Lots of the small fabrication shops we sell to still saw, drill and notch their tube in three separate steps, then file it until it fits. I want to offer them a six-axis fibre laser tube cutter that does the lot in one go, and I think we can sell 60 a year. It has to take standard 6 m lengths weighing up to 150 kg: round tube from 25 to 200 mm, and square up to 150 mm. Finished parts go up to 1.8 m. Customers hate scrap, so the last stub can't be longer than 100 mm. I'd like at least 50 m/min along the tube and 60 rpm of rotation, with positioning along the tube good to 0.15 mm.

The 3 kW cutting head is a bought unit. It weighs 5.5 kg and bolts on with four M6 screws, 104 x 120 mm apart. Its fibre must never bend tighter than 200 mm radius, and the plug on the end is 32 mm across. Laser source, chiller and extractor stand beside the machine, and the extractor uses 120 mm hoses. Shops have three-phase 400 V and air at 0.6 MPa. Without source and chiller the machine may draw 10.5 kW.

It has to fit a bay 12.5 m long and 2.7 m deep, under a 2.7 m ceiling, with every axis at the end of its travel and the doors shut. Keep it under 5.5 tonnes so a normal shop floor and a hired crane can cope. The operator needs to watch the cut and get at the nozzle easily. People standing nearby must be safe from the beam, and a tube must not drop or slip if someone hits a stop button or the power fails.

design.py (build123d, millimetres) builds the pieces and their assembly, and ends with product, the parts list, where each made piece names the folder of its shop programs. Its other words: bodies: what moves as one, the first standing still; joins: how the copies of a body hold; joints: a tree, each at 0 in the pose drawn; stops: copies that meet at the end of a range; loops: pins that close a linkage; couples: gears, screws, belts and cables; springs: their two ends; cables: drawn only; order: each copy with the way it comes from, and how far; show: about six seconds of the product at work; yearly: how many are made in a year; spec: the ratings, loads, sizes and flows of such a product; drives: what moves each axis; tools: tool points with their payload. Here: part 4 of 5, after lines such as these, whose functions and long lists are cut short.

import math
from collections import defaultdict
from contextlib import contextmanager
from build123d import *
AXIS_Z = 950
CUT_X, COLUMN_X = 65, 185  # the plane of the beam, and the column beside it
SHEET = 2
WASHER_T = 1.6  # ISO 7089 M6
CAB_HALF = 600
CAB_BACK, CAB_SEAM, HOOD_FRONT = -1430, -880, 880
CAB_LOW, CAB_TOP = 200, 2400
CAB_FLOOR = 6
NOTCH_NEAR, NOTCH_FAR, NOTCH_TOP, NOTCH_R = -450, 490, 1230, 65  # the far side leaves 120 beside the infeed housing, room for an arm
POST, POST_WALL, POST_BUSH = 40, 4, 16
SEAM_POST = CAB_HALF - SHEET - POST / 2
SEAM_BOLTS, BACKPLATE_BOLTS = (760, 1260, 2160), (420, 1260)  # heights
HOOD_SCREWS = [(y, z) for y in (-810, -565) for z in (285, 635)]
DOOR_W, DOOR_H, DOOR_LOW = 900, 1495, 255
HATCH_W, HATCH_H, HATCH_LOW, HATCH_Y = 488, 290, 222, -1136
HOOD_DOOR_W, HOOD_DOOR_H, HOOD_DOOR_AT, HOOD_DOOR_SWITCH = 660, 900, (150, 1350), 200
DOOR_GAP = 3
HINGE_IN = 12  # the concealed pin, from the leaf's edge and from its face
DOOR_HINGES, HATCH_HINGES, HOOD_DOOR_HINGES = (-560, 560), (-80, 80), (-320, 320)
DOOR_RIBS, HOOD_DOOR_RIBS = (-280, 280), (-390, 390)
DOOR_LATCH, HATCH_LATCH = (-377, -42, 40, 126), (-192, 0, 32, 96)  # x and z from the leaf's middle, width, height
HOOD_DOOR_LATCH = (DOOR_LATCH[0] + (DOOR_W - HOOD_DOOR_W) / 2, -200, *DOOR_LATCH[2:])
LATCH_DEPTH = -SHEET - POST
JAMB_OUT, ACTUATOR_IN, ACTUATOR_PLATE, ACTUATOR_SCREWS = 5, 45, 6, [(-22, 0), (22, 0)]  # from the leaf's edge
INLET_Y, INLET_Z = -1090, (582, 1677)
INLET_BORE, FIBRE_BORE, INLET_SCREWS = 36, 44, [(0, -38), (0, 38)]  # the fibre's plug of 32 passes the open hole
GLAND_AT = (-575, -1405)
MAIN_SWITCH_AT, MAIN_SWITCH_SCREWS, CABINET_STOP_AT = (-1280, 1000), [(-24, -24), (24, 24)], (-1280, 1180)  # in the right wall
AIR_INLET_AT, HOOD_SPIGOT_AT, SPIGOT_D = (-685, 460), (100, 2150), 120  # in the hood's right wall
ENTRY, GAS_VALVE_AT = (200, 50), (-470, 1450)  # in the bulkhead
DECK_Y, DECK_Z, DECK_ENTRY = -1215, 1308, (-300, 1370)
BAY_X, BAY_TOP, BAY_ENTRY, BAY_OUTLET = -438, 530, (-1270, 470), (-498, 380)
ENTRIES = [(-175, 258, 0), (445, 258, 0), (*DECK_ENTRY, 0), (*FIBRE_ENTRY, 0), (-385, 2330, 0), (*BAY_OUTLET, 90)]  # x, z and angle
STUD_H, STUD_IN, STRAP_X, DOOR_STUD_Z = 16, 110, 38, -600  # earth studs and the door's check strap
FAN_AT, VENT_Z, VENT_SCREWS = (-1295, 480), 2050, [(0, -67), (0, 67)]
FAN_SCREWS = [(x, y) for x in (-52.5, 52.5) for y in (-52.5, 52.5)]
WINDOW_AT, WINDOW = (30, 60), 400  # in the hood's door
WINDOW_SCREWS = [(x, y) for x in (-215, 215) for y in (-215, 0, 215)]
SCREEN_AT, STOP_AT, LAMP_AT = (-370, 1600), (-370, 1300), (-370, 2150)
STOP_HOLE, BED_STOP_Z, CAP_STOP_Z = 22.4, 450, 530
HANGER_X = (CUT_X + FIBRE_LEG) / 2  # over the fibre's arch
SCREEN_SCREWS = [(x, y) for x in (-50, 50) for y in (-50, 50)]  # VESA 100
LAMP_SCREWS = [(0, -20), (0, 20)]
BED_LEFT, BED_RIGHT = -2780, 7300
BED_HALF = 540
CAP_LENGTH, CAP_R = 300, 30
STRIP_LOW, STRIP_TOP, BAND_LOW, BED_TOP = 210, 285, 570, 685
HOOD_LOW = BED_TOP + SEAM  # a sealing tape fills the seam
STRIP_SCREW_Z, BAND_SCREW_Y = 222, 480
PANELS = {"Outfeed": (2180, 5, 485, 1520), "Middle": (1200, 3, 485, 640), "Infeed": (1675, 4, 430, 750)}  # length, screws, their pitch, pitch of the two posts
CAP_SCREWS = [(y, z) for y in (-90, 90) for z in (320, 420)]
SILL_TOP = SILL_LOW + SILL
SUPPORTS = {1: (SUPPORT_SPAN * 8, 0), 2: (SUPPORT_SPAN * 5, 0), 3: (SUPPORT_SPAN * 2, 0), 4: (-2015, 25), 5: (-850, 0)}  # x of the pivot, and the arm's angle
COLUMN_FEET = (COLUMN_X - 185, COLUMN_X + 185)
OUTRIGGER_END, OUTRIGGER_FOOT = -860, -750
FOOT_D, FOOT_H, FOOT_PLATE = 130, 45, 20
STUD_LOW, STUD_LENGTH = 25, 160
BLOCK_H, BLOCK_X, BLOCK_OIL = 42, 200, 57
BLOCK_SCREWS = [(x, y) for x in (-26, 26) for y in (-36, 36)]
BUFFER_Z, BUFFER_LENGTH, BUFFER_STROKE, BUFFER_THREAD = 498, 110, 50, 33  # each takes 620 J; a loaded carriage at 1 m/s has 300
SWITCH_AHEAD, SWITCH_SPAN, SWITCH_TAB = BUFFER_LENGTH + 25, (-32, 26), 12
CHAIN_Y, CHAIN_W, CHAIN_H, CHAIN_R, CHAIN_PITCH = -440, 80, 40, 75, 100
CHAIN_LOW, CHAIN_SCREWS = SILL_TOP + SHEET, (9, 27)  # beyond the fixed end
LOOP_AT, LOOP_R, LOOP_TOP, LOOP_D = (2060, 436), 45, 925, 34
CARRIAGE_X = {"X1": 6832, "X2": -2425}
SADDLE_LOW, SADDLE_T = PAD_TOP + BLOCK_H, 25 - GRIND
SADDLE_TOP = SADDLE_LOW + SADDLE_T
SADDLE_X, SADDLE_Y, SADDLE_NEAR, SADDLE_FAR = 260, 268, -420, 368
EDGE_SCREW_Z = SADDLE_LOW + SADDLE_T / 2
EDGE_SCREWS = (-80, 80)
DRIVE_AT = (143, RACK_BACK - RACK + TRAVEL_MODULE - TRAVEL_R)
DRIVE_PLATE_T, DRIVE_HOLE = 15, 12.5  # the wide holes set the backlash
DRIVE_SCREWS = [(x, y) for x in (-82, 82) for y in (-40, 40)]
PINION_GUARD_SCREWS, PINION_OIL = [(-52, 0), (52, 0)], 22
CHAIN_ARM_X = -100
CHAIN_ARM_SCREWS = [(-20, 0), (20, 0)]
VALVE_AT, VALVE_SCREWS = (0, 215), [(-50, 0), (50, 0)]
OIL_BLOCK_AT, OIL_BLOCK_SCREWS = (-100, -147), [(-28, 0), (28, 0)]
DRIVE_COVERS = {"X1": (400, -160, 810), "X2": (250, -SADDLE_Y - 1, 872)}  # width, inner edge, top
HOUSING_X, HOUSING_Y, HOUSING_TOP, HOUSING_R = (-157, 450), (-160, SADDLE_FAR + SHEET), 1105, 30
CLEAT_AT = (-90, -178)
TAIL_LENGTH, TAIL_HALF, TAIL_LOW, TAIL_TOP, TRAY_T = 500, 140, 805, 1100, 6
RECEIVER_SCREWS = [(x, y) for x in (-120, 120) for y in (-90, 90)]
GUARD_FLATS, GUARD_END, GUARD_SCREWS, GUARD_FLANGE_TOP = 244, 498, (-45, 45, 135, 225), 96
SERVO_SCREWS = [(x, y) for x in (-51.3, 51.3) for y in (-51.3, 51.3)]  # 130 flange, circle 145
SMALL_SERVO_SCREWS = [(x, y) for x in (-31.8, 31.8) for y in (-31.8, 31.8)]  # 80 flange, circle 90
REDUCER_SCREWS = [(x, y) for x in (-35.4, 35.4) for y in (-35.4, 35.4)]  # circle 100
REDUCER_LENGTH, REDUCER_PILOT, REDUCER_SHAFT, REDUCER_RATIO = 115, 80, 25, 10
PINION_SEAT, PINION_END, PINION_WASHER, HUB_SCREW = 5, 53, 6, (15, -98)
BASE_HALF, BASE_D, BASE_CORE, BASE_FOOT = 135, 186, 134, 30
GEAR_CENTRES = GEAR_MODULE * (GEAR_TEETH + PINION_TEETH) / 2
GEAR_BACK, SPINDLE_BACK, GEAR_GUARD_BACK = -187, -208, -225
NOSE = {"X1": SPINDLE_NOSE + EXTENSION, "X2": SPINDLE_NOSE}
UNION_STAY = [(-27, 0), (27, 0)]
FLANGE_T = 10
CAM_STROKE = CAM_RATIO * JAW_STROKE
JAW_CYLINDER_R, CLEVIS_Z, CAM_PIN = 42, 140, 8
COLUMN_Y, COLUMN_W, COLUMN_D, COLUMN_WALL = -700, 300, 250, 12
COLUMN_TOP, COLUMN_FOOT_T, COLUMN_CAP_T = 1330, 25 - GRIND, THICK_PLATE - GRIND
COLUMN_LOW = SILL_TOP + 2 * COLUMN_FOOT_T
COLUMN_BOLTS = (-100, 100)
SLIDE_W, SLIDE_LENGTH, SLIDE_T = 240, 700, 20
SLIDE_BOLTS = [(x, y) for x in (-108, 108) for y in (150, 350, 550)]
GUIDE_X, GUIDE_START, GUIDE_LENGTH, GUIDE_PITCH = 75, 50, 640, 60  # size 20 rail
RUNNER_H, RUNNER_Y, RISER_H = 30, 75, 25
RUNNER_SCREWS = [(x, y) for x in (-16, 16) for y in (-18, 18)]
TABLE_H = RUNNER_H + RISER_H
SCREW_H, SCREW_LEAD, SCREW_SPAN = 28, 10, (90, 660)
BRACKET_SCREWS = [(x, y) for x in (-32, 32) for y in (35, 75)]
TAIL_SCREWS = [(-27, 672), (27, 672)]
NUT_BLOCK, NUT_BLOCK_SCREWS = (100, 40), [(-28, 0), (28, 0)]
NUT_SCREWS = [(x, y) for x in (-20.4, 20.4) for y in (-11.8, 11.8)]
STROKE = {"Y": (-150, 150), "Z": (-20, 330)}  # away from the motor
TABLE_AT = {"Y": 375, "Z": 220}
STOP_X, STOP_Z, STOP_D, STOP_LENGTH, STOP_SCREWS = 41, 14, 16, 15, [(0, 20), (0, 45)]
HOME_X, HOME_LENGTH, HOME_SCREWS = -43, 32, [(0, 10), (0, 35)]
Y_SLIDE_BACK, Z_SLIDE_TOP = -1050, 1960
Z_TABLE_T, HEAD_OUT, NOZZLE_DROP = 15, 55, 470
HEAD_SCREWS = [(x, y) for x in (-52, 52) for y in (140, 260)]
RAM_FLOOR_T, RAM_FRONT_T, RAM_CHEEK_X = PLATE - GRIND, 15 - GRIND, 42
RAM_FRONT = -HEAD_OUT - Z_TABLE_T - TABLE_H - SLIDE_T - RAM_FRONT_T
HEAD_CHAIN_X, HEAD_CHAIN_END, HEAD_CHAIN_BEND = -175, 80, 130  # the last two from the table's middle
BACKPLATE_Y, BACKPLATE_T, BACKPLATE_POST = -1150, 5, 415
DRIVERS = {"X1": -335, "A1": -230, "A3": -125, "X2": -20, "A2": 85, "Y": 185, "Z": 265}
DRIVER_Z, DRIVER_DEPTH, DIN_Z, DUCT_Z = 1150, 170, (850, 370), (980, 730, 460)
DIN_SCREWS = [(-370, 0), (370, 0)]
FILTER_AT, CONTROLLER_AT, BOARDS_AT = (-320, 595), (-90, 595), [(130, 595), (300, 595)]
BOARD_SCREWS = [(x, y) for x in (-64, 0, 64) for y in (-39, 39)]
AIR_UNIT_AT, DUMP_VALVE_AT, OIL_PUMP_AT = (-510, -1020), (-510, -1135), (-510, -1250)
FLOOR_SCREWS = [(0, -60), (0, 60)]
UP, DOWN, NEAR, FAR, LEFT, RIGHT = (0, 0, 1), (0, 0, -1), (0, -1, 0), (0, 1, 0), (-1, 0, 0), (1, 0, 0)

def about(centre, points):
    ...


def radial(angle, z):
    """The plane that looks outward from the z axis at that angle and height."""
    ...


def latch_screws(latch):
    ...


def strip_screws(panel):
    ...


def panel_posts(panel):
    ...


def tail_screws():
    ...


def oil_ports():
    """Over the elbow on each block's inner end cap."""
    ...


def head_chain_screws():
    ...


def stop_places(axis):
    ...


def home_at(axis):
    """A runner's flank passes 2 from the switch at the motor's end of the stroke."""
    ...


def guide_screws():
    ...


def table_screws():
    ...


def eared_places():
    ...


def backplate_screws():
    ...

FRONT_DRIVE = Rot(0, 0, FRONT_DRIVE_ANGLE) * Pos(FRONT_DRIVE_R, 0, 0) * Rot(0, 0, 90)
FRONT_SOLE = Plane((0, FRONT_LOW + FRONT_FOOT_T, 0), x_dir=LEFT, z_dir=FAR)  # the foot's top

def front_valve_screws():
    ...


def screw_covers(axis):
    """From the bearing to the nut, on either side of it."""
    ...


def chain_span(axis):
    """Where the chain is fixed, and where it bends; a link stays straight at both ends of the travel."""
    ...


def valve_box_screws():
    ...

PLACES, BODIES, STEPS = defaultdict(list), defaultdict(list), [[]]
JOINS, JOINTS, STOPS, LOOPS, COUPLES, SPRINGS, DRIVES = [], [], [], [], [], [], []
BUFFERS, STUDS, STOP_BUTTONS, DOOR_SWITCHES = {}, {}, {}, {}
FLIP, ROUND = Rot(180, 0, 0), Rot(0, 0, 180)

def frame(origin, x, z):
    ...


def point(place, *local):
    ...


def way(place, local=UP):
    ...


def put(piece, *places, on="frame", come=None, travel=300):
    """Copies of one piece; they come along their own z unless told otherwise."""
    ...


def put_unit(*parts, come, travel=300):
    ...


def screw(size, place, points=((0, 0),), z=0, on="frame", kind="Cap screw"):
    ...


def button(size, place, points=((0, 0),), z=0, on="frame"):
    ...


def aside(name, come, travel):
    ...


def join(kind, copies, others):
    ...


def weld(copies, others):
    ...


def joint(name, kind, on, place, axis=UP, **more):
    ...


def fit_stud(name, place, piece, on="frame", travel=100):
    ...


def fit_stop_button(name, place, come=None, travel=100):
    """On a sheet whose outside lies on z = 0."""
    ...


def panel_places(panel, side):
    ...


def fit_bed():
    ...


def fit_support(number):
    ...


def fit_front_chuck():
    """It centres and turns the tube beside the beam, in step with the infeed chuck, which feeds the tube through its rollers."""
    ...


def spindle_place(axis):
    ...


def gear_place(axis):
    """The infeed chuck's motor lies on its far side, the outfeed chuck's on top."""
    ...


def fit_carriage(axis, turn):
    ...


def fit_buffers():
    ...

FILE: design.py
def fit_carriage_covers():
    place = Pos(CARRIAGE_X["X1"], 0, 0)
    tail = place * Pos(HOUSING_X[1], 0, 0)
    with aside("housing", UP, 700):
        shell = put("Housing shell", place, on="X1")
        weld(put("Housing front", place * Pos(HOUSING_X[0], 0, 0), on="X1", come=LEFT), shell)
        back = weld(put("Housing back", tail * Pos(-SHEET, 0, 0), on="X1", come=RIGHT), shell)
        weld(put("Housing cleat", place * Pos(*CLEAT_AT, SADDLE_TOP), on="X1", come=NEAR), shell)
        guard = weld(put("Tail guard", tail, on="X1"), back)
        weld(put("Tail end", tail * Pos(TAIL_LENGTH - SHEET, 0, 0), on="X1", come=RIGHT), guard)
        with aside("air receiver", DOWN, 250):
            put("Tail tray", tail, on="X1")
            put("Air receiver", tail * Pos(TAIL_LENGTH / 2, 0, TAIL_LOW + TRAY_T), on="X1")
            screw("M6x10", tail * Pos(TAIL_LENGTH / 2, 0, TAIL_LOW + TRAY_T + 4), RECEIVER_SCREWS, on="X1")
        for side in (-1, 1):
            button("M5x8", tail * frame((0, 0, 0), (-side, 0, 0), (0, side, 0)), [(-side * x, z) for x, z in tail_screws()], TAIL_HALF, "X1")
    screw("M6x14", place * Pos(*CLEAT_AT, SADDLE_TOP + 3), CHAIN_ARM_SCREWS, on="X1")
    button("M5x10", place * frame((0, HOUSING_Y[1], EDGE_SCREW_Z), LEFT, FAR), [(x, 0) for x in EDGE_SCREWS], on="X1")
    cap = spindle_place("X2") * Pos(0, 0, BASE_HALF)
    with aside("chuck guard", RIGHT, 400):
        weld(*[put("Chuck guard", half, on="X2", come=way(half, RIGHT)) for half in (cap, cap * ROUND)])
    for angle in GUARD_SCREWS:
        button("M4x10", cap * radial(angle, FLANGE_T / 2).location, z=GUARD_FLATS / 2, on="X2")
    for axis, name in (("X1", "Infeed"), ("X2", "Outfeed")):
        place = Pos(CARRIAGE_X[axis] + DRIVE_AT[0], 0, 0)
        with aside(f"{axis} drive cover", UP, 400):
            wall = put(f"{name} drive cover", place, on=axis)
            weld(put(f"{name} drive lid", place * Pos(0, 0, DRIVE_COVERS[axis][2] - SHEET), on=axis), wall)
        button("M5x10", place * Plane.XZ.location, [(x, EDGE_SCREW_Z) for x in EDGE_SCREWS], SHEET - SADDLE_NEAR, axis)


Y_SLIDE = Pos(CUT_X, Y_SLIDE_BACK, COLUMN_TOP + COLUMN_CAP_T + SLIDE_T)
Z_SLIDE = frame((CUT_X, RAM_FRONT + RAM_FRONT_T + SLIDE_T, Z_SLIDE_TOP), RIGHT, FAR)
NOZZLE = (CUT_X, 0, Z_SLIDE_TOP - TABLE_AT["Z"] - NOZZLE_DROP)


def fit_slide(axis, base, on):
    """Base, guides, screw and motor; gives the place of the table."""
    rotor, shaft = f"{axis} screw", base * frame((0, 0, SCREW_H), RIGHT, FAR)
    table, along, back = base * Pos(0, TABLE_AT[axis], 0), way(shaft), way(shaft, DOWN)
    nut_place, flange = table * frame((0, 0, SCREW_H), RIGHT, NEAR), shaft * Pos(0, 0, -12) * FLIP * ROUND
    joint(axis, "slide", on, table, FAR, range=list(STROKE[axis]))
    put("Slide base", base, on=on)
    screw("M8x35", base, SLIDE_BOLTS, on=on)
    rails = [base * Pos(x, GUIDE_START + GUIDE_LENGTH / 2, 0) * Rot(0, 0, 90) for x in (-GUIDE_X, GUIDE_X)]
    put("Slide rail", *rails, on=on)
    for rail in rails:
        screw("M5x20", rail, [(x, 0) for x in guide_screws()], 9, on)
    for y in (-RUNNER_Y, RUNNER_Y):
        put("Slide block", *[table * Pos(x, y, 0) * Rot(0, 0, 90) for x in (-GUIDE_X, GUIDE_X)], on=axis, come=along, travel=620)
    bracket = put_unit(("Motor bracket", base, on), ("Thrust bearings", shaft, rotor), come=way(base))
    screw("M6x35", base, BRACKET_SCREWS, 20, on)
    with aside(f"{axis} ball screw", [way(shaft, (0, 0, 110)), way(base, (0, 0, 900))], 0):
        spindle = put_unit(("Ball screw", shaft, rotor), ("Ball nut", nut_place * Pos(0, 0, NUT_BLOCK[1] / 2), axis), come=along)
        housing = put("Nut block", nut_place, on=axis, come=along, travel=500)
        screw("M5x20", nut_place, NUT_SCREWS, NUT_BLOCK[1] / 2 + 10, axis)
        for name, (start, end) in screw_covers(axis).items():
            cover, = put(name, shaft, on=on, come=along if start > end else back, travel=500)
            SPRINGS.append({"copy": cover, "from": [on, point(shaft, 0, 0, start)], "to": [axis, point(shaft, 0, 0, end)]})
    tail = put_unit(("Tail support", base, on), ("Tail bearing", shaft * Pos(0, 0, SCREW_SPAN[1] + 6), rotor), come=along)
    screw("M6x35", base, TAIL_SCREWS, 20, on)
    join("press", bracket[1:] + tail[1:], spindle[:1])  # push fits, kept by the units' own lock nut and circlip
    coupling = put("Coupling", shaft, on=rotor, come=back)
    stack = [(f"{axis} servo brake", flange * Pos(0, 0, 105), on)] if axis == "Z" else []
    motor = put_unit((f"{axis} servo stator", flange, on), (f"{axis} servo rotor", flange, rotor), *stack, (f"{axis} servo encoder", flange * Pos(0, 0, 105 + 40 * len(stack)), on), come=back)
    screw("M6x20", flange, SMALL_SERVO_SCREWS, 12, on)
    join("clamp", coupling, [spindle[0], motor[1]])
    for end, place in zip(STROKE[axis], stop_places(axis)):
        with aside(f"{axis} stop at {end}", way(base), 200):
            put("Stop block", base * place, on=on)
            stop = put("Rubber stop", base * place * frame((0, 0, STOP_Z), RIGHT, NEAR), on=on)
        screw("M6x35", base * place, STOP_SCREWS, 25, on)
        STOPS.append({"joint": axis, "at": end, "between": housing + stop})
    put("Home switch", base * Pos(*home_at(axis)), on=on)
    screw("M5x14", base, about(home_at(axis), HOME_SCREWS), 4, on)
    put("Table riser", *[table * Pos(x, 0, RUNNER_H) for x in (-GUIDE_X, GUIDE_X)], on=axis)
    joint(rotor, "hinge", on, shaft)
    COUPLES.append({"follows": rotor, "drive": axis, "ratio": -360 / SCREW_LEAD, "between": spindle, "unit": True})
    DRIVES.append({"joint": axis, "by": motor[:2], "rated": 1350, "peak": 4000, "speed": 500, "brake": axis == "Z"})  # 2.4 N m x 0.9 on a lead of 10
    return table * Pos(0, 0, TABLE_H)


def fit_head():
    foot = Pos(COLUMN_X, COLUMN_Y, 0)
    with aside("column", UP, 600):
        plate = put("Column foot", foot * Pos(0, 0, COLUMN_LOW - COLUMN_FOOT_T))
        column = weld(put("Column", foot), plate)
        cap = weld(put("Column cap", Pos(CUT_X, Y_SLIDE_BACK, COLUMN_TOP)), column)
        for side, face, places in ((foot, COLUMN_D / 2, (-110, -20)), (foot * Rot(0, 0, 90), COLUMN_W / 2, (-70, 70))):
            weld(put("Column gusset", *[side * Pos(x, face, COLUMN_TOP) for x in places], come=way(side, FAR)), column + cap)
    screw("M16x45", Pos(0, COLUMN_Y, COLUMN_LOW), [(x, y) for x in COLUMN_FEET for y in COLUMN_BOLTS])
    ram = fit_slide("Y", Y_SLIDE, "frame")
    with aside("ram", UP, 300):
        floor = put("Ram floor", ram, on="Y")
        cheeks = weld(put("Ram cheek", *[ram * Pos(x, 0, RAM_FLOOR_T) for x in (-RAM_CHEEK_X, RAM_CHEEK_X)], on="Y"), floor)
        weld(put("Ram front", Z_SLIDE * Pos(0, 0, -SLIDE_T), on="Y"), floor + cheeks)
    screw("M5x40", ram, table_screws(), RAM_FLOOR_T, "Y")
    screw("M8x25", ram, NUT_BLOCK_SCREWS, RAM_FLOOR_T, "Y")
    tray = Pos(CUT_X + HEAD_CHAIN_X, Y_SLIDE_BACK + TABLE_AT["Y"], COLUMN_TOP + COLUMN_CAP_T) * Rot(0, 0, -90)
    end = tray * Pos(0, 0, CHAIN_H + 2 * CHAIN_R)
    put_unit(("Head chain", tray * Pos(HEAD_CHAIN_BEND, 0, 0), "frame"), ("Head chain end", end, "Y"), come=UP)
    screw("M6x14", Y_SLIDE * Pos(0, 0, 4 - SLIDE_T), head_chain_screws())
    put("Ram chain arm", ram * Pos(0, 0, RAM_FLOOR_T), on="Y")
    screw("M6x12", ram * Pos(-80, 0, RAM_FLOOR_T + 4) * Rot(0, 0, 90), CHAIN_ARM_SCREWS, on="Y")
    screw("M6x14", end, CHAIN_ARM_SCREWS, 16, "Y")
    table = fit_slide("Z", Z_SLIDE, "Y")
    put("Head table", table, on="Z")
    screw("M5x45", table, table_screws(), Z_TABLE_T, "Z")
    screw("M8x30", table, NUT_BLOCK_SCREWS, Z_TABLE_T, "Z")
    put("Cutting head", Pos(*NOZZLE), on="Z", come=FAR)
    screw("M6x20", table, HEAD_SCREWS, Z_TABLE_T + 8, "Z")


BACKPLATE = frame((0, BACKPLATE_Y, 0), RIGHT, NEAR)
DIN_UNITS = {"Main breaker": (-300, 0, (81, 100, 76)), "Contactor": (-200, 0, (56, 122, 120)), "Safety relay": (-110, 0, (45, 100, 115)), "Power supply": (-10, 0, (63, 125, 115)),
             "Control breaker": (-65, 0, (36, 90, 70)), "Bus coupler": (120, 0, (120, 100, 70)), "Height amplifier": (270, 0, (70, 100, 60)), "Terminal strip": (-190, 1, (300, 60, 48)), "Signal terminals": (170, 1, (300, 50, 40))}  # x, rail, size


def fit_leaf(name, place, width, hinges, latch, shell, post, ribs=(), stud=0, switch=None):
    """A leaf on weld-on hinges, each with its way in; its latch's cam turns in behind a post, which carries the switch."""
    body, out, inside = name.lower(), way(place, NEAR), way(place, FAR)
    with aside(f"{body} leaf", out, 300):
        leaf = put(name, place, on=body, come=out)
        if ribs:
            weld(put(f"{name} rib", *[place * Pos(x, SHEET + 10, z) for x, z in ribs], on=body, come=inside, travel=100), leaf)
        if name == "Door":
            fit_stud("door strap", place * frame((STRAP_X, SHEET, stud), UP, FAR), leaf, body)
        fit_stud(body, place * frame((width / 2 - STUD_IN, SHEET, stud), UP, FAR), leaf, body)
        if switch is not None:
            seat = place * frame((ACTUATOR_IN - width / 2, SHEET, switch + 3), UP, FAR)
            weld(put("Actuator plate", seat, on=body, travel=100), leaf)
            DOOR_SWITCHES[name] = seat, place * frame((-JAMB_OUT - width / 2, SHEET + POST, switch), UP, FAR)
    pin = place * Pos(width / 2 - HINGE_IN, HINGE_IN, 0)
    for z, path in hinges:
        fixed, moving = put_unit(("Hinge fixed", pin * Pos(0, 0, z), "frame"), ("Hinge moving", pin * Pos(0, 0, z), body), come=path, travel=0)
        weld(shell, [fixed])
        weld([moving], leaf)
    swing = round(2 * math.degrees(math.atan(1 + DOOR_GAP / HINGE_IN)), 1)
    joint(body, "hinge", "frame", pin, range=[0, swing], after={f"{body} latch": 90})
    STOPS.extend([{"joint": body, "at": 0, "between": leaf + post}, {"joint": body, "at": swing, "between": leaf + shell}])  # the door's strap is taut just before
    return body, place * frame((latch[0], 0, latch[1]), RIGHT, NEAR), latch


def fit_latch(kind, body, place, latch):
    lock = put_unit((f"{kind} latch", place, body), (f"{kind} latch spindle", place, f"{body} latch"), come=way(place))
    button("M4x8", place * FLIP, latch_screws(latch), SHEET, body)
    put(f"{kind} cam", place * Pos(0, 0, LATCH_DEPTH) * FLIP, on=f"{body} latch", travel=20)
    button("M5x10", place * FLIP, z=4 - LATCH_DEPTH, on=f"{body} latch")
    joint(f"{body} latch", "hinge", body, place, holds_by=lock)


def fit_door_switch(name, path):
    seat, place = DOOR_SWITCHES[name]
    put("Door actuator", seat * Pos(0, 0, ACTUATOR_PLATE), on=name.lower(), come=path, travel=0)
    put("Cap screw M4x8", *[seat * Pos(x, y, ACTUATOR_PLATE + 3) for x, y in ACTUATOR_SCREWS], on=name.lower(), come=path, travel=0)
    put("Door switch", place, come=path, travel=0)
    screw("M8x16", place, z=3)


def fit_flanged(piece, place, flange, size, come=None):
    put(piece, place, come=come, travel=0 if come else 300)
    screw(size, place, INLET_SCREWS, flange)
    put("Nut M6", *[place * FLIP * Pos(x, y, SHEET) for x, y in INLET_SCREWS], travel=50)


def fit_hood():
    low, front, to_back = CAB_LOW + CAB_FLOOR, frame((0, HOOD_FRONT, 0), RIGHT, NEAR), (0, -1900, 0)
    door = Pos(HOOD_DOOR_AT[0], HOOD_FRONT, HOOD_DOOR_AT[1]) * ROUND
    with aside("hood", UP, 2300):  # TIG seams, dressed flush
        left = put("Hood left", Pos())
        fit_stud("hood", frame((SHEET - CAB_HALF, OUTRIGGER_FOOT, 720), UP, RIGHT), left)
        wall = weld(put("Hood front", Pos(0, HOOD_FRONT, 0), come=FAR), left)
        right = weld(put("Hood right", Pos(), come=RIGHT), wall)
        weld(put("Hood spigot", frame((CAB_HALF, *HOOD_SPIGOT_AT), UP, RIGHT)), right)
        roof = weld(put("Hood roof", Pos(0, 0, CAB_TOP - SHEET)), left + wall + right)
        for x, panel in ((-SEAM_POST, left), (SEAM_POST, right)):
            weld(put("Hood post", Pos(x, CAB_SEAM + (POST + SHEET) / 2, low), come=NEAR), panel)
        weld(put("Hood rail", Pos(0, HOOD_FRONT - 60, HOOD_LOW + 30), come=DOWN, travel=100), left + right)
        weld(put("Hood rail", *[Pos(0, y, CAB_TOP - SHEET - POST / 2) for y in (NOTCH_FAR, 0)], come=DOWN, travel=100), roof)
        floor = weld(put("Hood floor", Pos(0, 0, HOOD_LOW), come=DOWN, travel=100), left + wall + right)
        jamb = door * Pos(-HOOD_DOOR_W / 2 - JAMB_OUT, SHEET + POST / 2, 0) * ROUND
        post = weld(put("Hood jamb", jamb, come=NEAR, travel=1900), wall)
        weld(put("Post bush", jamb * Plane.XZ.location * Pos(0, HOOD_DOOR_SWITCH), travel=1900), post)
        hinges = [(z, [(0, -60, 0), (150, 0, 0), to_back]) for z in HOOD_DOOR_HINGES]
        leaf = fit_leaf("Hood door", door, HOOD_DOOR_W, hinges, HOOD_DOOR_LATCH, wall, post, [(0, z) for z in HOOD_DOOR_RIBS], -300, HOOD_DOOR_SWITCH)
        fit_latch("Door", *leaf)
        fit_door_switch("Hood door", [to_back])
        pane = door * frame((WINDOW_AT[0], SHEET, WINDOW_AT[1]), LEFT, FAR)
        put("Window", pane, on="hood door", travel=1900)
        button("M6x16", pane * FLIP, WINDOW_SCREWS, SHEET, "hood door")
        for piece, z in (("Washer M6", 6), ("Nut M6", 6 + WASHER_T)):
            put(piece, *[pane * Pos(x, y, z) for x, y in WINDOW_SCREWS], on="hood door", travel=20)
        for piece, at, screws in (("Screen", SCREEN_AT, SCREEN_SCREWS), ("Lamp", LAMP_AT, LAMP_SCREWS)):
            put(piece, front * Pos(*at) * Rot(0, 180, 0))
            button("M4x8", front * Pos(*at), screws, SHEET)
        fit_stop_button("hood", front * Pos(*STOP_AT) * FLIP)
        put("Fibre hanger", Pos(HANGER_X, 0, CAB_TOP - SHEET - POST) * FLIP)
        join("glue", put("Safety edge", Pos(SHEET - CAB_HALF, 0, 0), come=[(50, 0, 0), to_back], travel=0), left)
        join("glue", put("Hood tape", Pos(0, 0, HOOD_LOW), come=DOWN, travel=100), floor)
    for x in (-1, 1):
        button("M10x20", frame((0, 0, 0), (0, x, 0), (x, 0, 0)), [(x * y, z) for y, z in HOOD_SCREWS], CAB_HALF)
    fit_flanged("Air inlet", frame((CAB_HALF, *AIR_INLET_AT), FAR, RIGHT), 6, "M6x16")


def fit_cabinet():
    side, low, to_back = SEAM_POST, CAB_LOW + CAB_FLOOR, (0, 600, 0)
    with aside("bulkhead", NEAR, 700):
        fit_stud("bulkhead", frame((-400, CAB_SEAM - SHEET / 2, 330), UP, NEAR), put("Bulkhead", Pos(0, CAB_SEAM, 0)))
        for piece, (x, z, angle) in [*[("Brush entry", at) for at in ENTRIES], ("Gas valve", (*GAS_VALVE_AT, 0))]:
            fit_flanged(piece, frame((x, CAB_SEAM + SHEET / 2, z), LEFT, FAR) * Rot(0, 0, angle), 4, "M6x12")
    with aside("cabinet", NEAR, 700):
        shell = put("Cabinet shell", Pos())
        wall = weld(put("Cabinet side", Pos(CAB_HALF - SHEET, 0, 0), come=RIGHT), shell)
        floor = weld(put("Cabinet floor", Pos(0, 0, CAB_LOW), come=FAR, travel=600), shell + wall)
        jamb = Pos(-DOOR_W / 2 - JAMB_OUT, CAB_BACK + SHEET + POST / 2, low) * ROUND
        places = [jamb, *[Pos(x, CAB_SEAM - (POST + SHEET) / 2, low) * ROUND for x in (-side, side)], *[Pos(x, BACKPLATE_Y - POST / 2, low) * ROUND for x in (-BACKPLATE_POST, BACKPLATE_POST)]]
        posts = weld(put("Cabinet post", *places, travel=2300), floor)
        for post, place, heights in zip(posts, places, [SEAM_BOLTS[1:2], *[SEAM_BOLTS] * 2, *[BACKPLATE_BOLTS] * 2]):
            weld(put("Post bush", *[place * Plane.XZ.location * Pos(0, z - low) for z in heights], travel=600), [post])
        for name, x in (("cabinet", -380), ("floor strap", 0)):
            fit_stud(name, Pos(x, CAB_BACK + 100, low), floor, travel=2300)
        weld(posts[:2], shell)
        weld(posts[2:3], wall)
        middle = DOOR_LOW + DOOR_H / 2
        door = fit_leaf("Door", Pos(0, CAB_BACK, middle), DOOR_W, [(z, [(0, 60, 0), (-150, 0, 0), to_back]) for z in DOOR_HINGES], DOOR_LATCH, shell, posts[:1],
                        [(x, 0) for x in DOOR_RIBS], DOOR_STUD_Z, SEAM_BOLTS[1] - middle)
        hatch = fit_leaf("Hatch", Pos(-CAB_HALF, HATCH_Y, HATCH_LOW + HATCH_H / 2) * Rot(0, 0, -90), HATCH_W, [(z, [(60, 0, 0), (0, 80, 0), (300, 0, 0), to_back]) for z in HATCH_HINGES],
                         HATCH_LATCH, shell, posts[1:2])
        weld(put("Service bay", Pos(), come=[(0, 0, 2300)], travel=0), floor + shell)
        weld(put("Deck", Pos(), travel=1200), shell + wall)
        weld(put("Cabinet roof", Pos(0, 0, CAB_TOP - SHEET)), shell + wall + posts)
        fit_latch("Door", *door)
        fit_latch("Hatch", *hatch)
        fit_door_switch("Door", [(0, 50, 0), (200, 0, 0), to_back])
        fit_flanged("Brush entry", frame((DECK_ENTRY[0], DECK_Y + SHEET, DECK_ENTRY[1]), LEFT, FAR), 4, "M6x12", [(0, 5, 0), (100, 0, 0), to_back])
        fit_flanged("Brush entry", frame((BAY_X - SHEET, *BAY_ENTRY), NEAR, LEFT), 4, "M6x12", [(-50, 0, 0), to_back])
        fit_flanged("Supply inlet", frame((-CAB_HALF, INLET_Y, INLET_Z[0]), NEAR, LEFT), 6, "M6x16")
        inlet = frame((-CAB_HALF, INLET_Y, INLET_Z[1]), NEAR, LEFT)
        for half in (inlet, inlet * ROUND):
            put("Fibre inlet", half)
            screw("M6x16", half, INLET_SCREWS[1:], 6)
            put("Nut M6", half * Pos(*INLET_SCREWS[1], -SHEET) * FLIP, travel=50)
        outside = frame((CAB_HALF, 0, 0), FAR, RIGHT)
        put("Main switch", outside * Pos(*MAIN_SWITCH_AT))
        put("Button screw M4x8", *[outside * Pos(x, y, -SHEET) * FLIP for x, y in about(MAIN_SWITCH_AT, MAIN_SWITCH_SCREWS)], come=[(-100, 0, 0), to_back], travel=0)
        fit_stop_button("cabinet", outside * Pos(*CABINET_STOP_AT), [(-100, 0, 0), to_back], 0)
        put("Earth gland", Pos(*GLAND_AT, CAB_LOW) * FLIP, travel=30)
        fan = outside * Pos(*FAN_AT, -SHEET) * FLIP
        put("Fan", fan, come=[(-60, 0, 0), to_back], travel=0)
        button("M4x8", fan * FLIP, FAN_SCREWS, SHEET)
        for z in (FAN_AT[1], VENT_Z):
            put("Vent filter", outside * Pos(FAN_AT[0], z))
            put("Button screw M4x8", *[outside * Pos(x, y, -SHEET) * FLIP for x, y in about((FAN_AT[0], z), VENT_SCREWS)], come=[(-100, 0, 0), (0, 0, MAIN_SWITCH_AT[1] - z), to_back], travel=0)
        for piece, place, screws in (("Oil pump", Pos(*OIL_PUMP_AT, low), FLOOR_SCREWS), ("Dump valve", Pos(*DUMP_VALVE_AT, low) * Rot(0, 0, 90), INLET_SCREWS), ("Air service unit", Pos(*AIR_UNIT_AT, low), FLOOR_SCREWS)):
            put(piece, place, come=[(12, 0, 2), to_back], travel=0)
            screw("M6x10", place, screws, 4)
        with aside("switchgear", FAR, 600):
            fit_switchgear()
        screw("M8x16", frame((0, BACKPLATE_Y + BACKPLATE_T, 0), LEFT, FAR), [(x, z) for x in (-BACKPLATE_POST, BACKPLATE_POST) for z in BACKPLATE_BOLTS])
    put("Cap screw M8x20", *[frame((x, CAB_SEAM + SHEET / 2 + POST_WALL, z), LEFT, FAR) for x in (-side, side) for z in SEAM_BOLTS], travel=70)


def fit_switchgear():
    put("Backplate", Pos(0, BACKPLATE_Y, 0))
    rails = put("DIN rail", *[BACKPLATE * Pos(0, z) for z in DIN_Z])
    put("Wiring duct", *[BACKPLATE * Pos(0, z) for z in DUCT_Z])
    button("M5x6", BACKPLATE, [p for z in DIN_Z for p in about((0, z), DIN_SCREWS)], 1)
    for piece, at in zip(["Large servo drive"] * 5 + ["Small servo drive"] * 2 + ["Mains filter", "Controller"], eared_places()):
        put(piece, BACKPLATE * Pos(*at))
    button("M5x8", BACKPLATE, [p for p in backplate_screws() if p[1] not in DIN_Z], 3)
    for piece, (x, rail, _) in DIN_UNITS.items():
        join("snap", put(piece, BACKPLATE * Pos(x, DIN_Z[rail])), [rails[rail]])
    for board in (BACKPLATE * Pos(*at) for at in BOARDS_AT):
        put("Board spacer", *[board * Pos(*at) for at in BOARD_SCREWS])
        put("IO board", board * Pos(0, 0, 12))
        screw("M3x8", board, BOARD_SCREWS, 13.6)


def fit_bed_covers():
    box = Pos(*LOOP_AT, SILL_TOP)
    valves = put("Valve box", box)
    screw("M6x12", Pos(0, 0, SILL_TOP + 4), valve_box_screws())
    join("press", put("Conduit loop", box), valves)  # an empty conduit, parked in two push-in fittings
    for side in (-1, 1):
        for panel in PANELS:
            if places := panel_places(panel, side):
                controls = places[1::2] if (panel, side) == ("Infeed", 1) else []
                for k, place in enumerate(controls, 1):
                    with aside(f"control fascia {k}", FAR, 300):
                        put("Control fascia", place)
                        fit_stop_button(f"loading {k}", place * Plane.XZ.location * Pos(0, BED_STOP_Z, BED_HALF - SHEET))
                put(f"{panel} fascia", *(places[::2] if controls else places), come=(0, side, 0))
                for piece in ("strip", "top cover"):
                    put(f"{panel} {piece}", *places, come=(0, side, 0))
                put("Button screw M6x12", *[place * Plane.XZ.location * Pos(x, STRIP_SCREW_Z, BED_HALF) for place in places for x in strip_screws(panel)])
                put("Button screw M5x10", *[place * Pos(x, -BAND_SCREW_Y, BED_TOP) for place in places for x in panel_posts(panel)])
    for name, cap in (("right", Pos(BED_RIGHT, 0, 0)), ("left", Pos(BED_LEFT, 0, 0) * ROUND)):
        with aside(f"{name} end cap", out := way(cap, RIGHT), 400):
            fascia = put("End fascia", cap)
            weld(put("End strip", cap, come=out), fascia)
            band = weld(put("End band", cap, come=out), fascia)
            weld(put("End lid", cap * Pos(0, 0, BED_TOP - SHEET)), band)
            fit_stop_button(name, cap * Plane.YZ.location * Pos(0, CAP_STOP_Z, CAP_LENGTH - SHEET))
        button("M6x12", cap * Plane.YZ.location, CAP_SCREWS, CAP_LENGTH - SHEET)


fit_bed()
for number in SUPPORTS:
    fit_support(number)
fit_buffers()
fit_front_chuck()
fit_carriage("X1", "A1")
fit_carriage("X2", "A2")
fit_carriage_covers()
fit_head()
fit_bed_covers()
fit_hood()
fit_cabinet()

# Materials and finishes
STEEL, SHEET_STEEL, C45, ALLOY, CASE, ALUMINIUM = "mild steel S235", "steel DC01", "steel C45", "alloy steel 42CrMo4", "case-hardening steel 16MnCr5", "aluminium 6061-T6"
BLUE, ORANGE, DARK, BLACK, LIGHT = "#34366b paint", "#ee5420 paint", "#2b2d30 paint", "black paint", "#c9ccd2 paint"
MADE = [
    (SHEET_STEEL, BLUE, "Bulkhead, Deck, Service bay, Cabinet shell, Cabinet side, Cabinet roof, Hood left, Hood right, Hood front, Hood roof, Hood floor, Outfeed fascia, Middle fascia, Infeed fascia, Control fascia, End fascia"),
    (STEEL, BLUE, "Cabinet floor, Cabinet post, Post bush, Hood post, Hood rail, Hood jamb, Hood spigot"),
    (SHEET_STEEL, ORANGE, "Door, Hatch, Hood door, Outfeed strip, Middle strip, Infeed strip, Outfeed top cover, Middle top cover, Infeed top cover, End strip, End band, End lid, "
                          "Infeed drive cover, Outfeed drive cover, Infeed drive lid, Outfeed drive lid, Housing shell, Housing front, Housing back, Housing cleat, "
                          "Tail guard, Tail end, Chuck guard"),
    (STEEL, ORANGE, "Door rib, Hood door rib, Actuator plate, Guard flange, Tail tray"),
    (SHEET_STEEL, LIGHT, "Gear guard, Gear guard back"),
    (STEEL, DARK, "Near left sill, Near right sill, Far left sill, Far right sill, Cross member, Outrigger, Bed beam, Rail pad, Left rack pad, Right rack pad, Datum strip, Chuck stand, Bed gusset, "
                  "Bed end plate, Post foot, Cover post, Hood bracket, Infeed buffer post, Outfeed buffer post, Column pad, Foot plate, Column foot, Column, Column cap, Column gusset, "
                  "Switch tab, Support base, Support rib, Pivot lug, Anchor lug, Support arm, Support lever, Support hub, Dust chute, Dust box side, Dust box end, Fume spigot, Sleeve flange, Nose sleeve"),
    (STEEL, BLACK, "Saddle, Pedestal side, Pedestal end, Pedestal top, Chain arm, Ram chain arm"),
    (STEEL, LIGHT, "Ram floor, Ram cheek, Ram front"),
    (STEEL, "zinc steel", "Door cam, Hatch cam, Backplate"),
    (STEEL, "blackened steel", "Foot pad, Striker, Drive plate, Chuck drive plate, Motor plate, Bearing spacer"),
    (C45, "blackened steel", "Foot stud, Chuck back, Chuck barrel, Chuck body, Gib plate, Pivot pin, Roller pin, Anchor pin, Clevis pin, Spindle, Spindle extension"),
    (ALLOY, "blackened steel", "Ring gear, Front cam plate, Rear cam plate, Jaw slider, Jaw"),
    (CASE, "blackened steel", "Chuck pinion"),
    ("cast iron", LIGHT, "Chuck base"),
    (ALUMINIUM, "aluminium", "Slide base, Table riser, Nut block, Stop block, Head table"),
    ("acetal (POM)", "#d8d2c0 plastic", "Support roller"),
    ("PA12", "black plastic", "Pinion guard"),
    ("FR4", "green plastic", "IO board"),
]
SCREW_STANDARDS = {"Cap screw": "ISO4762", "Button screw": "ISO7380", "Flat screw": "ISO10642"}
COARSE = {3: 0.5, 4: 0.7, 5: 0.8, 6: 1, 8: 1.25, 10: 1.5, 12: 1.75, 16: 2, 24: 3}


def screw_name(piece):
    kind, _, size = piece.rpartition(" ")
    return f"{SCREW_STANDARDS[kind]} {size}" if kind in SCREW_STANDARDS else None


def threads(d, span, points=((0, 0),), male=False, pitch=None, place=Pos()):
    return [{"male": male, "d": d, "pitch": pitch or COARSE[d], "from": point(place, x, y, span[0]), "to": point(place, x, y, span[1])} for x, y in points]

def bought(name, *parts):
    """A unit and its parts: piece, finish, grams and, if it has any, threads."""
    return {piece: {"bought": name, "finish": finish, "grams": grams, **({"threads": sum(tapped, [])} if tapped else {})} for piece, finish, grams, *tapped in parts}


def servo(piece, name, grams, *more):
    return bought(name, (f"{piece} stator", "#33342f paint", round(0.68 * grams)), (f"{piece} rotor", "steel", round(0.26 * grams)), (f"{piece} encoder", "black plastic", round(0.06 * grams)), *more)


BOUGHT = {
    **{piece: {"bought": screw_name(piece), "finish": "blackened steel"} for piece in PLACES if screw_name(piece)},
    "Foot nut": {"bought": "ISO4032 M24", "finish": "blackened steel"},
    "Nut M6": {"bought": "ISO4032 M6"},
    "Washer M6": {"bought": "ISO7089 M6"},
    "E-clip": {"bought": "DIN6799 12"},
    "Washer M16": {"bought": "ISO7089 M16"},
    **bought("spring pin ISO 8752 8 x 20", ("Cam pin", "blackened steel", 5)),
    **bought("hardened and ground dowel pin ISO 8734 10 m6 x 32", ("Jaw pin", "steel", 20)),
    **bought("needle track roller RSTO6, 10 x 19 x 9.8", ("Jaw roller", "steel", 13)),
    **bought("pneumatic through-bore roller chuck 20 to 240, air cylinders with rack-synchronised jaws, 4:1 ring-gear reducer",
             ("Front chuck housing", LIGHT, 85000, threads(10, (0, 24), DRIVE_SCREWS, place=FRONT_DRIVE), threads(6, (0, -14), front_valve_screws(), place=FRONT_SOLE.location)),
             ("Front chuck rotor", "steel", 72000), ("Front chuck pinion", "blackened steel", 2700), ("Front chuck rear ring", "steel", 2300), ("Front chuck front ring", "steel", 2600),
             ("Front chuck rear jaw", "blackened steel", 2500), ("Front chuck front jaw", "blackened steel", 3000), ("Front chuck roller", "steel", 750)),
    "Base dowel": {"bought": "ISO2338 8x40"},
    **bought("hardened shaft end washer 10.5 x 32 x 6", ("Shaft washer", "blackened steel", 34)),
    **bought("parallel key DIN 6885 A 14 x 9 x 40", ("Gear key", "steel", 37)),
    **bought("lock nut KMK 18 M90 x 2 with locking screws", ("Lock nut", "steel", 700, threads(90, (0, 20), pitch=2))),
    **bought("linear guide HGR30 with HGW30CC blocks, preloaded, with wipers, oil elbows and hole caps", ("Bed rail", "steel", 11400), ("Bed block", "steel", 1090, threads(10, (BLOCK_H, 26), BLOCK_SCREWS))),
    **bought("linear guide HGR20 with HGH20CA blocks, preloaded, with wipers", ("Slide rail", "steel", 1410), ("Slide block", "steel", 300, threads(5, (RUNNER_H, RUNNER_H - 7), [(y, x) for x, y in RUNNER_SCREWS]))),
    **bought("helical rack and pinion set, module 2, racks 24 x 24 x 1000, 30 teeth, hardened and ground", ("Rack", "blackened steel", 4100), ("Travel pinion", "blackened steel", 830)),
    **bought("angular-contact ball bearing 7020, 100 x 150 x 24, sealed", ("Spindle bearing outer", "steel", 800), ("Spindle bearing inner", "steel", 450)),
    **bought("planetary reducer 115, 10:1, 3 arcmin", ("Reducer case", "#8d8a6c paint", 4600, threads(8, (0, -18), REDUCER_SCREWS), threads(8, (-REDUCER_LENGTH, 18 - REDUCER_LENGTH), SERVO_SCREWS)),
             ("Reducer output", "steel", 1600, threads(10, (PINION_END - 1, PINION_END - 23))), ("Reducer input", "steel", 400, threads(5, (0.75, 15), [HUB_SCREW], place=Plane.XZ.location))),
    **servo("Travel servo", "servo motor 130, 400 V 2 kW, 3000 rpm, 6.4 N m, absolute encoder", 8000),
    **servo("Chuck servo", "servo motor 130, 400 V 1.5 kW, 3000 rpm, 4.8 N m, absolute encoder", 7200),
    **servo("Y servo", "servo motor 80, 230 V 750 W, 3000 rpm, 2.4 N m, absolute encoder", 2800),
    **servo("Z servo", "servo motor 80, 230 V 750 W, 3000 rpm, 2.4 N m, absolute encoder, spring-applied brake", 2800, ("Z servo brake", BLACK, 800)),
    **bought("ball screw 20 x 10 with flanged nut, ends machined", ("Ball screw", "steel", 1450), ("Ball nut", "steel", 330)),
    **bought("motor bracket with paired angular-contact bearings, bore 15", ("Motor bracket", "blackened steel", 1500, threads(6, (-12, 0), SMALL_SERVO_SCREWS, place=frame((0, 0, SCREW_H), RIGHT, FAR))),
             ("Thrust bearings", "steel", 70)),
    **{name: {"bought": f"spiral spring cover for a ball screw, 29 x 38, free length {free}", "finish": "blackened steel", "grams": 160}
       for name, free in zip([*screw_covers("Y"), *screw_covers("Z")], (450, 460, 480, 500))},
    **bought("floating bearing unit BF15", ("Tail support", "blackened steel", 330), ("Tail bearing", "steel", 15)),
    **bought("disc coupling 12 x 19 with clamp hubs", ("Coupling", "aluminium", 140)),
    **bought("rotary union, 4 air passages, 1 MPa", ("Union stator", "aluminium", 400, threads(5, (GEAR_GUARD_BACK - SPINDLE_BACK, -5.1), UNION_STAY)), ("Union rotor", "aluminium", 700)),
    **bought("round air cylinder 50 x 48 with rod clevis", ("Jaw cylinder", "aluminium", 350, threads(12, (0, -16), male=True)), ("Jaw piston", "steel", 240)),
    **bought("air cylinder ISO 15552 80 x 125 with stroke transducer, MP2 rear clevis and ISO 8140 rod clevis", ("Lift cylinder", "aluminium", 3300), ("Lift piston", "steel", 1600)),
    **bought("flanged sintered bronze bush 16 x 22 x 22", ("Bush", "bronze", 32)),
    **bought("safety shock absorber M33 x 1.5, stroke 50, 620 J", ("Buffer", "blackened steel", 600, threads(BUFFER_THREAD, (0, -60), male=True, pitch=1.5))),
    **bought("lock nut M33 x 1.5", ("Buffer nut", "blackened steel", 30, threads(BUFFER_THREAD, (0, 8), pitch=1.5))),
    **bought("rubber stop 16 x 15, M6", ("Rubber stop", "black rubber", 9, threads(6, (0, -12), male=True))),
    **bought("inductive proximity sensor M12 x 1, range 4 mm, 24 V", ("Limit switch", "chrome", 35, threads(12, (0, SWITCH_SPAN[0]), male=True, pitch=1))),
    **bought("inductive proximity sensor, block, side face, range 5 mm, 24 V", ("Home switch", "yellow plastic", 25)),
    **bought("fibre laser cutting head 3 kW, motor focus, QBH, capacitive nozzle", ("Cutting head", "aluminium", 5500)),
    **bought("enclosed nylon cable chain 30 x 70 R75, 3.6 m", ("Infeed chain", "black plastic", 5000), ("Infeed chain end", "black plastic", 120, threads(6, (12, 0.1), CHAIN_ARM_SCREWS))),
    **bought("enclosed nylon cable chain 30 x 70 R75, 1.6 m", ("Outfeed chain", "black plastic", 2200), ("Outfeed chain end", "black plastic", 120, threads(6, (12, 0.1), CHAIN_ARM_SCREWS))),
    **bought("enclosed nylon cable chain 30 x 70 R75, 0.8 m", ("Head chain", "black plastic", 1100), ("Head chain end", "black plastic", 120, threads(6, (12, 0.1), CHAIN_ARM_SCREWS))),
    **{f"{name} {kind} trough": {"bought": f"steel {kind} trough for a cable chain 80 wide, {metres} m", "finish": "zinc steel", "grams": round(2600 * metres)}
       for name, kind, metres in (("Infeed", "guide", 3.45), ("Infeed", "support", 3.2), ("Outfeed", "guide", 1.2), ("Outfeed", "support", 0.9))},
    **bought("valve manifold, two closed-centre 5/3 valves 24 V 2 W, with pilot check valves, pressure switches, regulators and gauges", ("Jaw valves", "aluminium", 1250)),
    **bought("EtherCAT valve terminal in a box, five 5/3 positioning valves, five blocking valves 24 V 2 W, push-in conduit fittings", ("Valve box", "grey plastic", 3400)),
    **bought("corrugated conduit 34", ("Conduit loop", "#55575a plastic", 220)),
    **bought("air receiver 5 l, 1 MPa, with non-return valve and drain", ("Air receiver", LIGHT, 3800)),
    **bought("air filter, regulator and lubricator G1/2 with lockable shut-off", ("Air service unit", "aluminium", 1300)),
    **bought("two-channel safety exhaust valve G1/2 with pressure switch, 24 V 4 W", ("Dump valve", "aluminium", 900)),
    **bought("oil pump 24 V 10 W with level switch", ("Oil pump", "grey plastic", 1500)),
    **bought("metering oil distributor, five outlets", ("Oil distributor", "brass", 190)),
    **bought("concealed weld-on steel hinge", ("Hinge fixed", "steel", 110), ("Hinge moving", "steel", 50)),
    **bought("swing-handle cam lock 126", ("Door latch", "chrome", 240, threads(4, (0, 7), latch_screws(DOOR_LATCH))), ("Door latch spindle", "zinc steel", 28, threads(5, (LATCH_DEPTH - 3.8, LATCH_DEPTH + 9)))),
    **bought("swing-handle cam lock 96", ("Hatch latch", "chrome", 150, threads(4, (0, 7), latch_screws(HATCH_LATCH))), ("Hatch latch spindle", "zinc steel", 28, threads(5, (LATCH_DEPTH - 3.8, LATCH_DEPTH + 9)))),
    **bought("flanged conduit fitting 36 with cable grip", ("Supply inlet", "chrome", 420)),
    **bought("half of a split flanged cable bushing 44 with rubber insert", ("Fibre inlet", "chrome", 110)),
    **bought("spring balancer 1 kg with fibre saddle, M6", ("Fibre hanger", "grey plastic", 250, threads(6, (0, -8), male=True))),
    **bought("flanged hose bushing 36", ("Air inlet", "chrome", 200)),
    **bought("double-brush cable entry 200 x 50 with strain-relief comb", ("Brush entry", "black plastic", 70)),
    **bought("proportional cutting-gas valve 24 V 4 W, 2.5 MPa, shut without current", ("Gas valve", "aluminium", 650)),
    **bought("lockable main switch 3-pole 400 V 32 A", ("Main switch", "yellow plastic", 220, threads(4, (0, 8), MAIN_SWITCH_SCREWS))),
    **bought("weld-on steel earth plate with M6 stud, toothed washer and nut", ("Stud plate", "steel", 45)),
    **bought("circuit breaker 2-pole 230 V 6 A", ("Control breaker", "white plastic", 220)),
    **bought("cable gland M12 x 1.5", ("Earth gland", "grey plastic", 8, threads(12, (0, -7), male=True, pitch=1.5))),
    **bought("EtherCAT servo drive 400 V 2 kW, 8 A, 24 A peak, safe torque off", ("Large servo drive", "#30343a plastic", 2400)),
    **bought("EtherCAT servo drive 230 V 750 W, 5 A, 15 A peak, safe torque off", ("Small servo drive", "#30343a plastic", 1200)),
    **bought("three-phase mains filter 400 V 36 A", ("Mains filter", "aluminium", 1500)),
    **bought("industrial PC controller 24 V 60 W, EtherCAT master", ("Controller", "aluminium", 2600)),
    **bought("circuit breaker 3-pole 400 V 20 A", ("Main breaker", "white plastic", 480)),
    **bought("contactor 3-pole 400 V 40 A with mirror contact, coil 24 V", ("Contactor", "grey plastic", 850)),
    **bought("configurable two-channel safety relay 24 V, 20 inputs, instant and delayed outputs", ("Safety relay", "yellow plastic", 300)),
    **bought("power supply 230 V to 24 V 10 A", ("Power supply", "aluminium", 1000)),
    **bought("EtherCAT coupler with 32 inputs, 32 outputs and 2 analogue outputs, 24 V", ("Bus coupler", "white plastic", 380)),
    **bought("capacitive height amplifier 24 V", ("Height amplifier", "grey plastic", 250)),
    **bought("finger-safe terminal blocks 6 mm2 with earth blocks", ("Terminal strip", "grey plastic", 600)),
    **bought("terminal blocks 2.5 mm2 with a 2 A fuse for each branch", ("Signal terminals", "grey plastic", 400)),
    **bought("DIN rail 35 x 7.5", ("DIN rail", "zinc steel", 270)),
    **bought("slotted wiring duct 40 x 60", ("Wiring duct", "grey plastic", 300)),
    **bought("hexagon spacer M3 x 12, male and female", ("Board spacer", "brass", 2, threads(3, (0, -5), male=True), threads(3, (12, 4)))),
    **bought("fan 120 x 38, 24 V 6 W", ("Fan", "black plastic", 260, threads(4, (0, 12), FAN_SCREWS))),
    **bought("touch screen 19 inch, 24 V 30 W, VESA 100", ("Screen", "black plastic", 4200, threads(4, (0, 10), SCREEN_SCREWS))),
    **bought("emergency stop button 22, two opening contacts", ("Stop button", "red plastic", 70, threads(22, (0, -45), male=True, pitch=1))),
    **bought("coded magnetic door safety switch, two channels, range 8 mm", ("Door switch", "red plastic", 60)),
    **bought("coded actuator for a door safety switch", ("Door actuator", "red plastic", 45)),
    **bought("self-adhesive pressure-sensitive safety edge 20 x 35, 1.5 m, 8.2 kohm", ("Safety edge", "black rubber", 700)),
    **bought("self-adhesive black glass-fibre sealing tape 15 x 2, 1.2 m", ("Hood tape", "black rubber", 36)),
    **bought("certified fibre-laser filter pane 460 x 460 x 6, OD 6+ at 1070 nm, EN 60825-4", ("Window", "#3f8f4a plastic", 1500)),
    **bought("louvred vent with filter mat 148, IP54", ("Vent filter", "grey plastic", 150, threads(4, (0, 10), VENT_SCREWS))),
    **bought("ring nut M22 x 1", ("Stop button nut", "black plastic", 3, threads(22, (0, 6), pitch=1))),
    **bought("three-colour signal lamp 24 V 3 W", ("Lamp", "#d8b020 plastic", 300, threads(4, (0, 10), LAMP_SCREWS))),
}

# Made pieces that screw into each other
PLANNED_THREADS = {"Foot stud": threads(24, (26, STUD_LENGTH), male=True), "Foot plate": threads(24, (0, FOOT_PLATE)),
                   "Spindle": threads(90, (SPINDLE_BACK, GEAR_BACK), male=True, pitch=2)}

# Supply rails
#   400 V three-phase: supply inlet, terminal strip, main switch, 20 A breaker, filter, contactor, then the X1, A1, A3, X2 and A2 drives (24 A peak each, cores of 2.5 mm2)
#   230 V, one phase and neutral: behind the contactor to the Y and Z drives (15 A peak, 2.5 mm2); through the 6 A breaker to the power supply
#   24 V, 10 A: power supply to controller and through it the screen, bus coupler, safety relay, height amplifier and the fused terminals (lamp, fan, sensors, the oil's level switch)
#   Safe 24 V, 4 A: from the safety relay's contacts to both I/O boards, and so to every jaw valve and blocking valve, the Z brake and the oil pump; and to the dump valve
#   Earth: terminal strip to a stud each on cabinet, its door, hatch, bulkhead, hood, its door and bed; to the backplate by its rail, and to the motors in their cables
#   Air, 0.6 MPa: air inlet, service unit, dump valve, then the valve box and the three sets of jaw valves; on the carriages through the chains and the rotary unions
#   Oil: from the pump through each carriage's chain to its distributor, and on to its four blocks and its pinion
# Loads and inputs
#   Each servo: a power cable and an encoder cable from its own drive; X1, A1, X2 and A2 through their carriage's chain, Z through the head chain. A3 is geared to A1 in the controller
#   Board 1: J3 and J4 the four coils each of the infeed and outfeed jaw valves, J5 the Z brake, 0.5 A. Board 2: J3 the front chuck's, J4 the supports' blocking valves, J5 the oil pump
#   Without current or air the brake is on and every jaw stays where it is: the valves shut in the middle, and their check valves keep the grip
#   Each pair of jaws has a pressure switch, in its valves' cable to the bus coupler; if one falls, the controller halts feed and chucks
#   Supports: the valve box sets each height by its cylinder's transducer; its blocking valves hold the arms without current
#   Limit and home switches: signal terminals, then the bus coupler. Nozzle sensor and focus motor: height amplifier, through the head chain
#   Six stop buttons, two door switches and the safety edge: two channels each to the safety relay. It opens the source's interlock at once, and tells the drives to brake;
#   0.3 s later it sets safe torque off on all seven, drops the contactor, whose mirror contact it watches, and cuts the safe 24 V, which vents the air line
#   The outfeed drive's cover passes the hood's left wall 28 from the sheet, at 250 mm/s at most, so that it stops within the give of the safety edge
#   Fibre, cooling water and gas come in at the upper inlet from source, chiller and bottles, which stand apart; the bus coupler sets beam power and gas valve
#   An extractor, which stands apart, draws on the dust box and on the hood through a hose of 120 each
CABLES = []
POWER, FEEDBACK, SIGNAL, MAINS, AIR, OIL = "orange rubber", "green rubber", "grey rubber", "black rubber", "blue plastic", "#d8cfa0 plastic"
GAS, EARTH = "white plastic", "#b5c42a rubber"
UNDER, DECK_WAY, LOW_WAY = CAB_LOW + 40, DECK_ENTRY[1], CAB_SEAM + 25  # beneath the backplate, on the deck, and between bulkhead and column


def on(body, *points, place=Pos()):
    return [(body, Vector(point(place, *p))) for p in points]


def cable(d, finish, corners, radius=None, share=0.49):
    """Straight runs between corners that are bent at 3.5 diameters; a bend takes that share of a run at most."""
    heading = [(b[1] - a[1]).normalized() for a, b in zip(corners, corners[1:])]
    through = [(*corners[0], heading[0])]
    for before, (body, spot), after, a, b in zip(corners, corners[1:], corners[2:], heading, heading[1:]):
        reach = min((radius or 3.5 * d) * math.tan(math.radians(a.get_angle(b)) / 2), share * (spot - before[1]).length, share * (after[1] - spot).length)
        through += [(body, spot - a * reach, a), (body, spot + b * reach, b)] if reach > 1 else [(body, spot, b)]
    through.append((*corners[-1], heading[-1]))
    CABLES.append({"d": d, "finish": finish, "through": [[body, [round(v, 1) for v in spot], [round(v, 3) for v in along]] for body, spot, along in through]})


def terminal(piece, dx=0, end=-1):
    """A point on the lower or upper face of a unit on a DIN rail, and one in front of the units."""
    x, rail, (_, height, depth) = DIN_UNITS[piece]
    z = DIN_Z[rail] + end * height * 0.39
    return (x + dx, BACKPLATE_Y - depth * 0.7, z), (x + dx, BACKPLATE_Y - 150, z)


def plug(at, depth, dz):
    return (at[0], BACKPLATE_Y - depth - 12, at[1] + dz), (at[0], BACKPLATE_Y - depth - 70, at[1] + dz)


def drive_plug(axis, dz):
    return plug((DRIVERS[axis], DRIVER_Z), DRIVER_DEPTH, dz)


def board_plug(board, dx, dz):
    x, z = BOARDS_AT[board]
    return (x + dx, BACKPLATE_Y - 14, z + dz), (x + dx, BACKPLATE_Y - 110, z + dz)


def behind(start, x, aside=0):
    """From a plug down, under the backplate and out behind it."""
    front, y, z = start[1]
    return [*start, *([(front + aside, y, z - 110)] if aside else []), (front + aside, y, UNDER), (x, -1000, UNDER)]


def over(start, x, aside=0):
    """From a plug up behind the door, and through the deck's entry."""
    front, _, z = start[0]
    y = BACKPLATE_Y - 242
    return [start[0], (front, y, z), *([(front + aside, y, z + 40)] if aside else []), (front + aside, y, DECK_WAY), (x, DECK_Y - 70, DECK_WAY), (x, DECK_Y + 70, DECK_WAY)]


def into_bay(start, dy):
    y, z = BAY_ENTRY
    return [*start, (*start[1][:2], z), (BAY_X + 50, start[1][1], z), (BAY_X + 50, y + dy, z), (BAY_X - 40, y + dy, z)]


def out_of_bay(finish, z):
    """From the oil pump or the dump valve, past the service unit and through the bulkhead."""
    start = (OIL_PUMP_AT[0] + 40, OIL_PUMP_AT[1] + 20, z) if finish == OIL else (DUMP_VALVE_AT[0] + 25, DUMP_VALVE_AT[1], 280)
    return [start, (BAY_X - 16, *start[1:]), (BAY_X - 16, CAB_SEAM - 90, z), (BAY_OUTLET[0], CAB_SEAM - 50, z), (BAY_OUTLET[0], LOW_WAY, z)]


def across(x, y):
    """Over the near sill, under both beams and up on to the far sill."""
    low = SILL_TOP + 12
    return [(x, -600, low), (x, -380, low), (x, -310, SILL_TOP - 40), (x, 310, SILL_TOP - 40), (x, 380, low), (x, y, low)]


def wire_carriage(axis, turn):
    side, (fixed, bend), low = math.copysign(1, CARRIAGE_X[axis]), chain_span(axis), CHAIN_LOW + CHAIN_H / 2
    top, here, (x, y), motor = low + 2 * CHAIN_R, Pos(CARRIAGE_X[axis], 0, 0), DRIVE_AT, SADDLE_LOW + REDUCER_LENGTH

    def to_chuck_motor(dz, out, along):
        socket = on(axis, (out + 55, GEAR_CENTRES + 60 * (side + 1), along), *[(out + 55, GEAR_CENTRES, along)] * (side > 0), (out, GEAR_CENTRES, along), place=gear_place(axis))
        return on(axis, (120, -215, 631 + dz), (120, 240 + 45 * side, 631 + dz), place=here) + socket

    lines = [(12, POWER, -27, drive_plug(axis, -50), 0, 655, on(axis, (x, -185, 655), (x, -185, motor + 100), (x, y + 83, motor + 100), place=here)),
             (12, POWER, -14, drive_plug(turn, -50), 0, 621, to_chuck_motor(-10, 83, 80)),
             (8, FEEDBACK, -3, drive_plug(axis, 0), 25, 600, on(axis, (x + 25, -225, 600), (x, -220, motor + 139), (x, y + 66, motor + 139), place=here)),
             (8, FEEDBACK, 6, drive_plug(turn, 0), 25, 641, to_chuck_motor(10, 66, 119)),
             (7, SIGNAL, 15, board_plug(0, -12 - 21 * side, -30), 0, 609, on(axis, (-15, -200, 609), (-15, VALVE_AT[1] - 35, 609), place=here)),
             (10, AIR, 24, None, 0, 585, on(axis, (0, -190, 585), (15, -105, 612), (15, VALVE_AT[1] - 35, 612), place=here)),
             (4, OIL, 32, None, 0, 578, on(axis, (-18, -215, 578), (-18, -190, 598), (-18, OIL_BLOCK_AT[1], 598), (*OIL_BLOCK_AT, 605), (*OIL_BLOCK_AT, SADDLE_TOP + 30), place=here))]
    for d, finish, lane, start, aside, z, end in lines:
        out, track, height = (500 if side > 0 else -230) - side * lane, CHAIN_Y + lane, (380 if finish == OIL else 345) + 6 * side
        lead = behind(start, out, aside) if start else [*out_of_bay(finish, height), (out, LOW_WAY, height)]
        chain = [(out, -600, low + 8), (out, track, low + 8), (fixed, track, low), (bend + side * CHAIN_R, track, low), (bend + side * CHAIN_R, track, top)]
        rise = CHAIN_ARM_X - side * 85
        arm = on(axis, (CHAIN_ARM_X, track, top), (rise, track, top), (rise, track + 35, z), (rise, -215, z), place=here)
        cable(d, finish, on("frame", *lead, *chain) + arm + end, radius=CHAIN_R - 5)
    oil = OIL_BLOCK_AT[0] + 20
    for port, rail in oil_ports():
        lane, z = math.copysign(4, port), SADDLE_TOP + 22 + rail / 50
        start = (oil, OIL_BLOCK_AT[1] + lane, z), (lane, OIL_BLOCK_AT[1] + lane, z)
        run = [(lane, rail, z)] if rail < 0 else [(lane, -110, 598), (lane, 136, 598), (port, 136, z)]
        cable(4, OIL, on(axis, *start, *run, (port, rail, z), (port, rail, SADDLE_LOW - 3), place=here))
    z, drip = SADDLE_TOP + 12, SADDLE_LOW - DRIVE_PLATE_T - PINION_OIL
    cable(4, OIL, on(axis, (oil, OIL_BLOCK_AT[1], z), (28, OIL_BLOCK_AT[1], z), (28, y, z), (28, y, drip), (x - 40, y, drip), place=here))
    for dx, dz in ((-4, -5), (-4, 5), (4, -5), (4, 5)):
        back, lane = side * (15 + dx - GEAR_GUARD_BACK), VALVE_AT[1] + 2 * dx + 0.8 * dz
        knee = (back, lane, SADDLE_TOP + 150) if side > 0 else (side * 150, lane, AXIS_Z + dz)
        cable(6, AIR, on(axis, (back, 19, AXIS_Z + dz), (back, lane, AXIS_Z + dz), knee, (side * 150, lane, SADDLE_TOP + 22), (side * 40, lane, SADDLE_TOP + 22), place=here))
    for angle in range(0, 360, 90):
        for lane, port in ((-3, 30), (3, 55 + CAM_STROKE)):
            run = (8, lane, SPINDLE_BACK + 90), (8, lane, NOSE[axis] + port - 8), (JAW_CYLINDER_R - 28, 0, NOSE[axis] + port + 5)
            cable(4, AIR, on(turn, *run, place=spindle_place(axis) * Rot(0, 0, angle)))
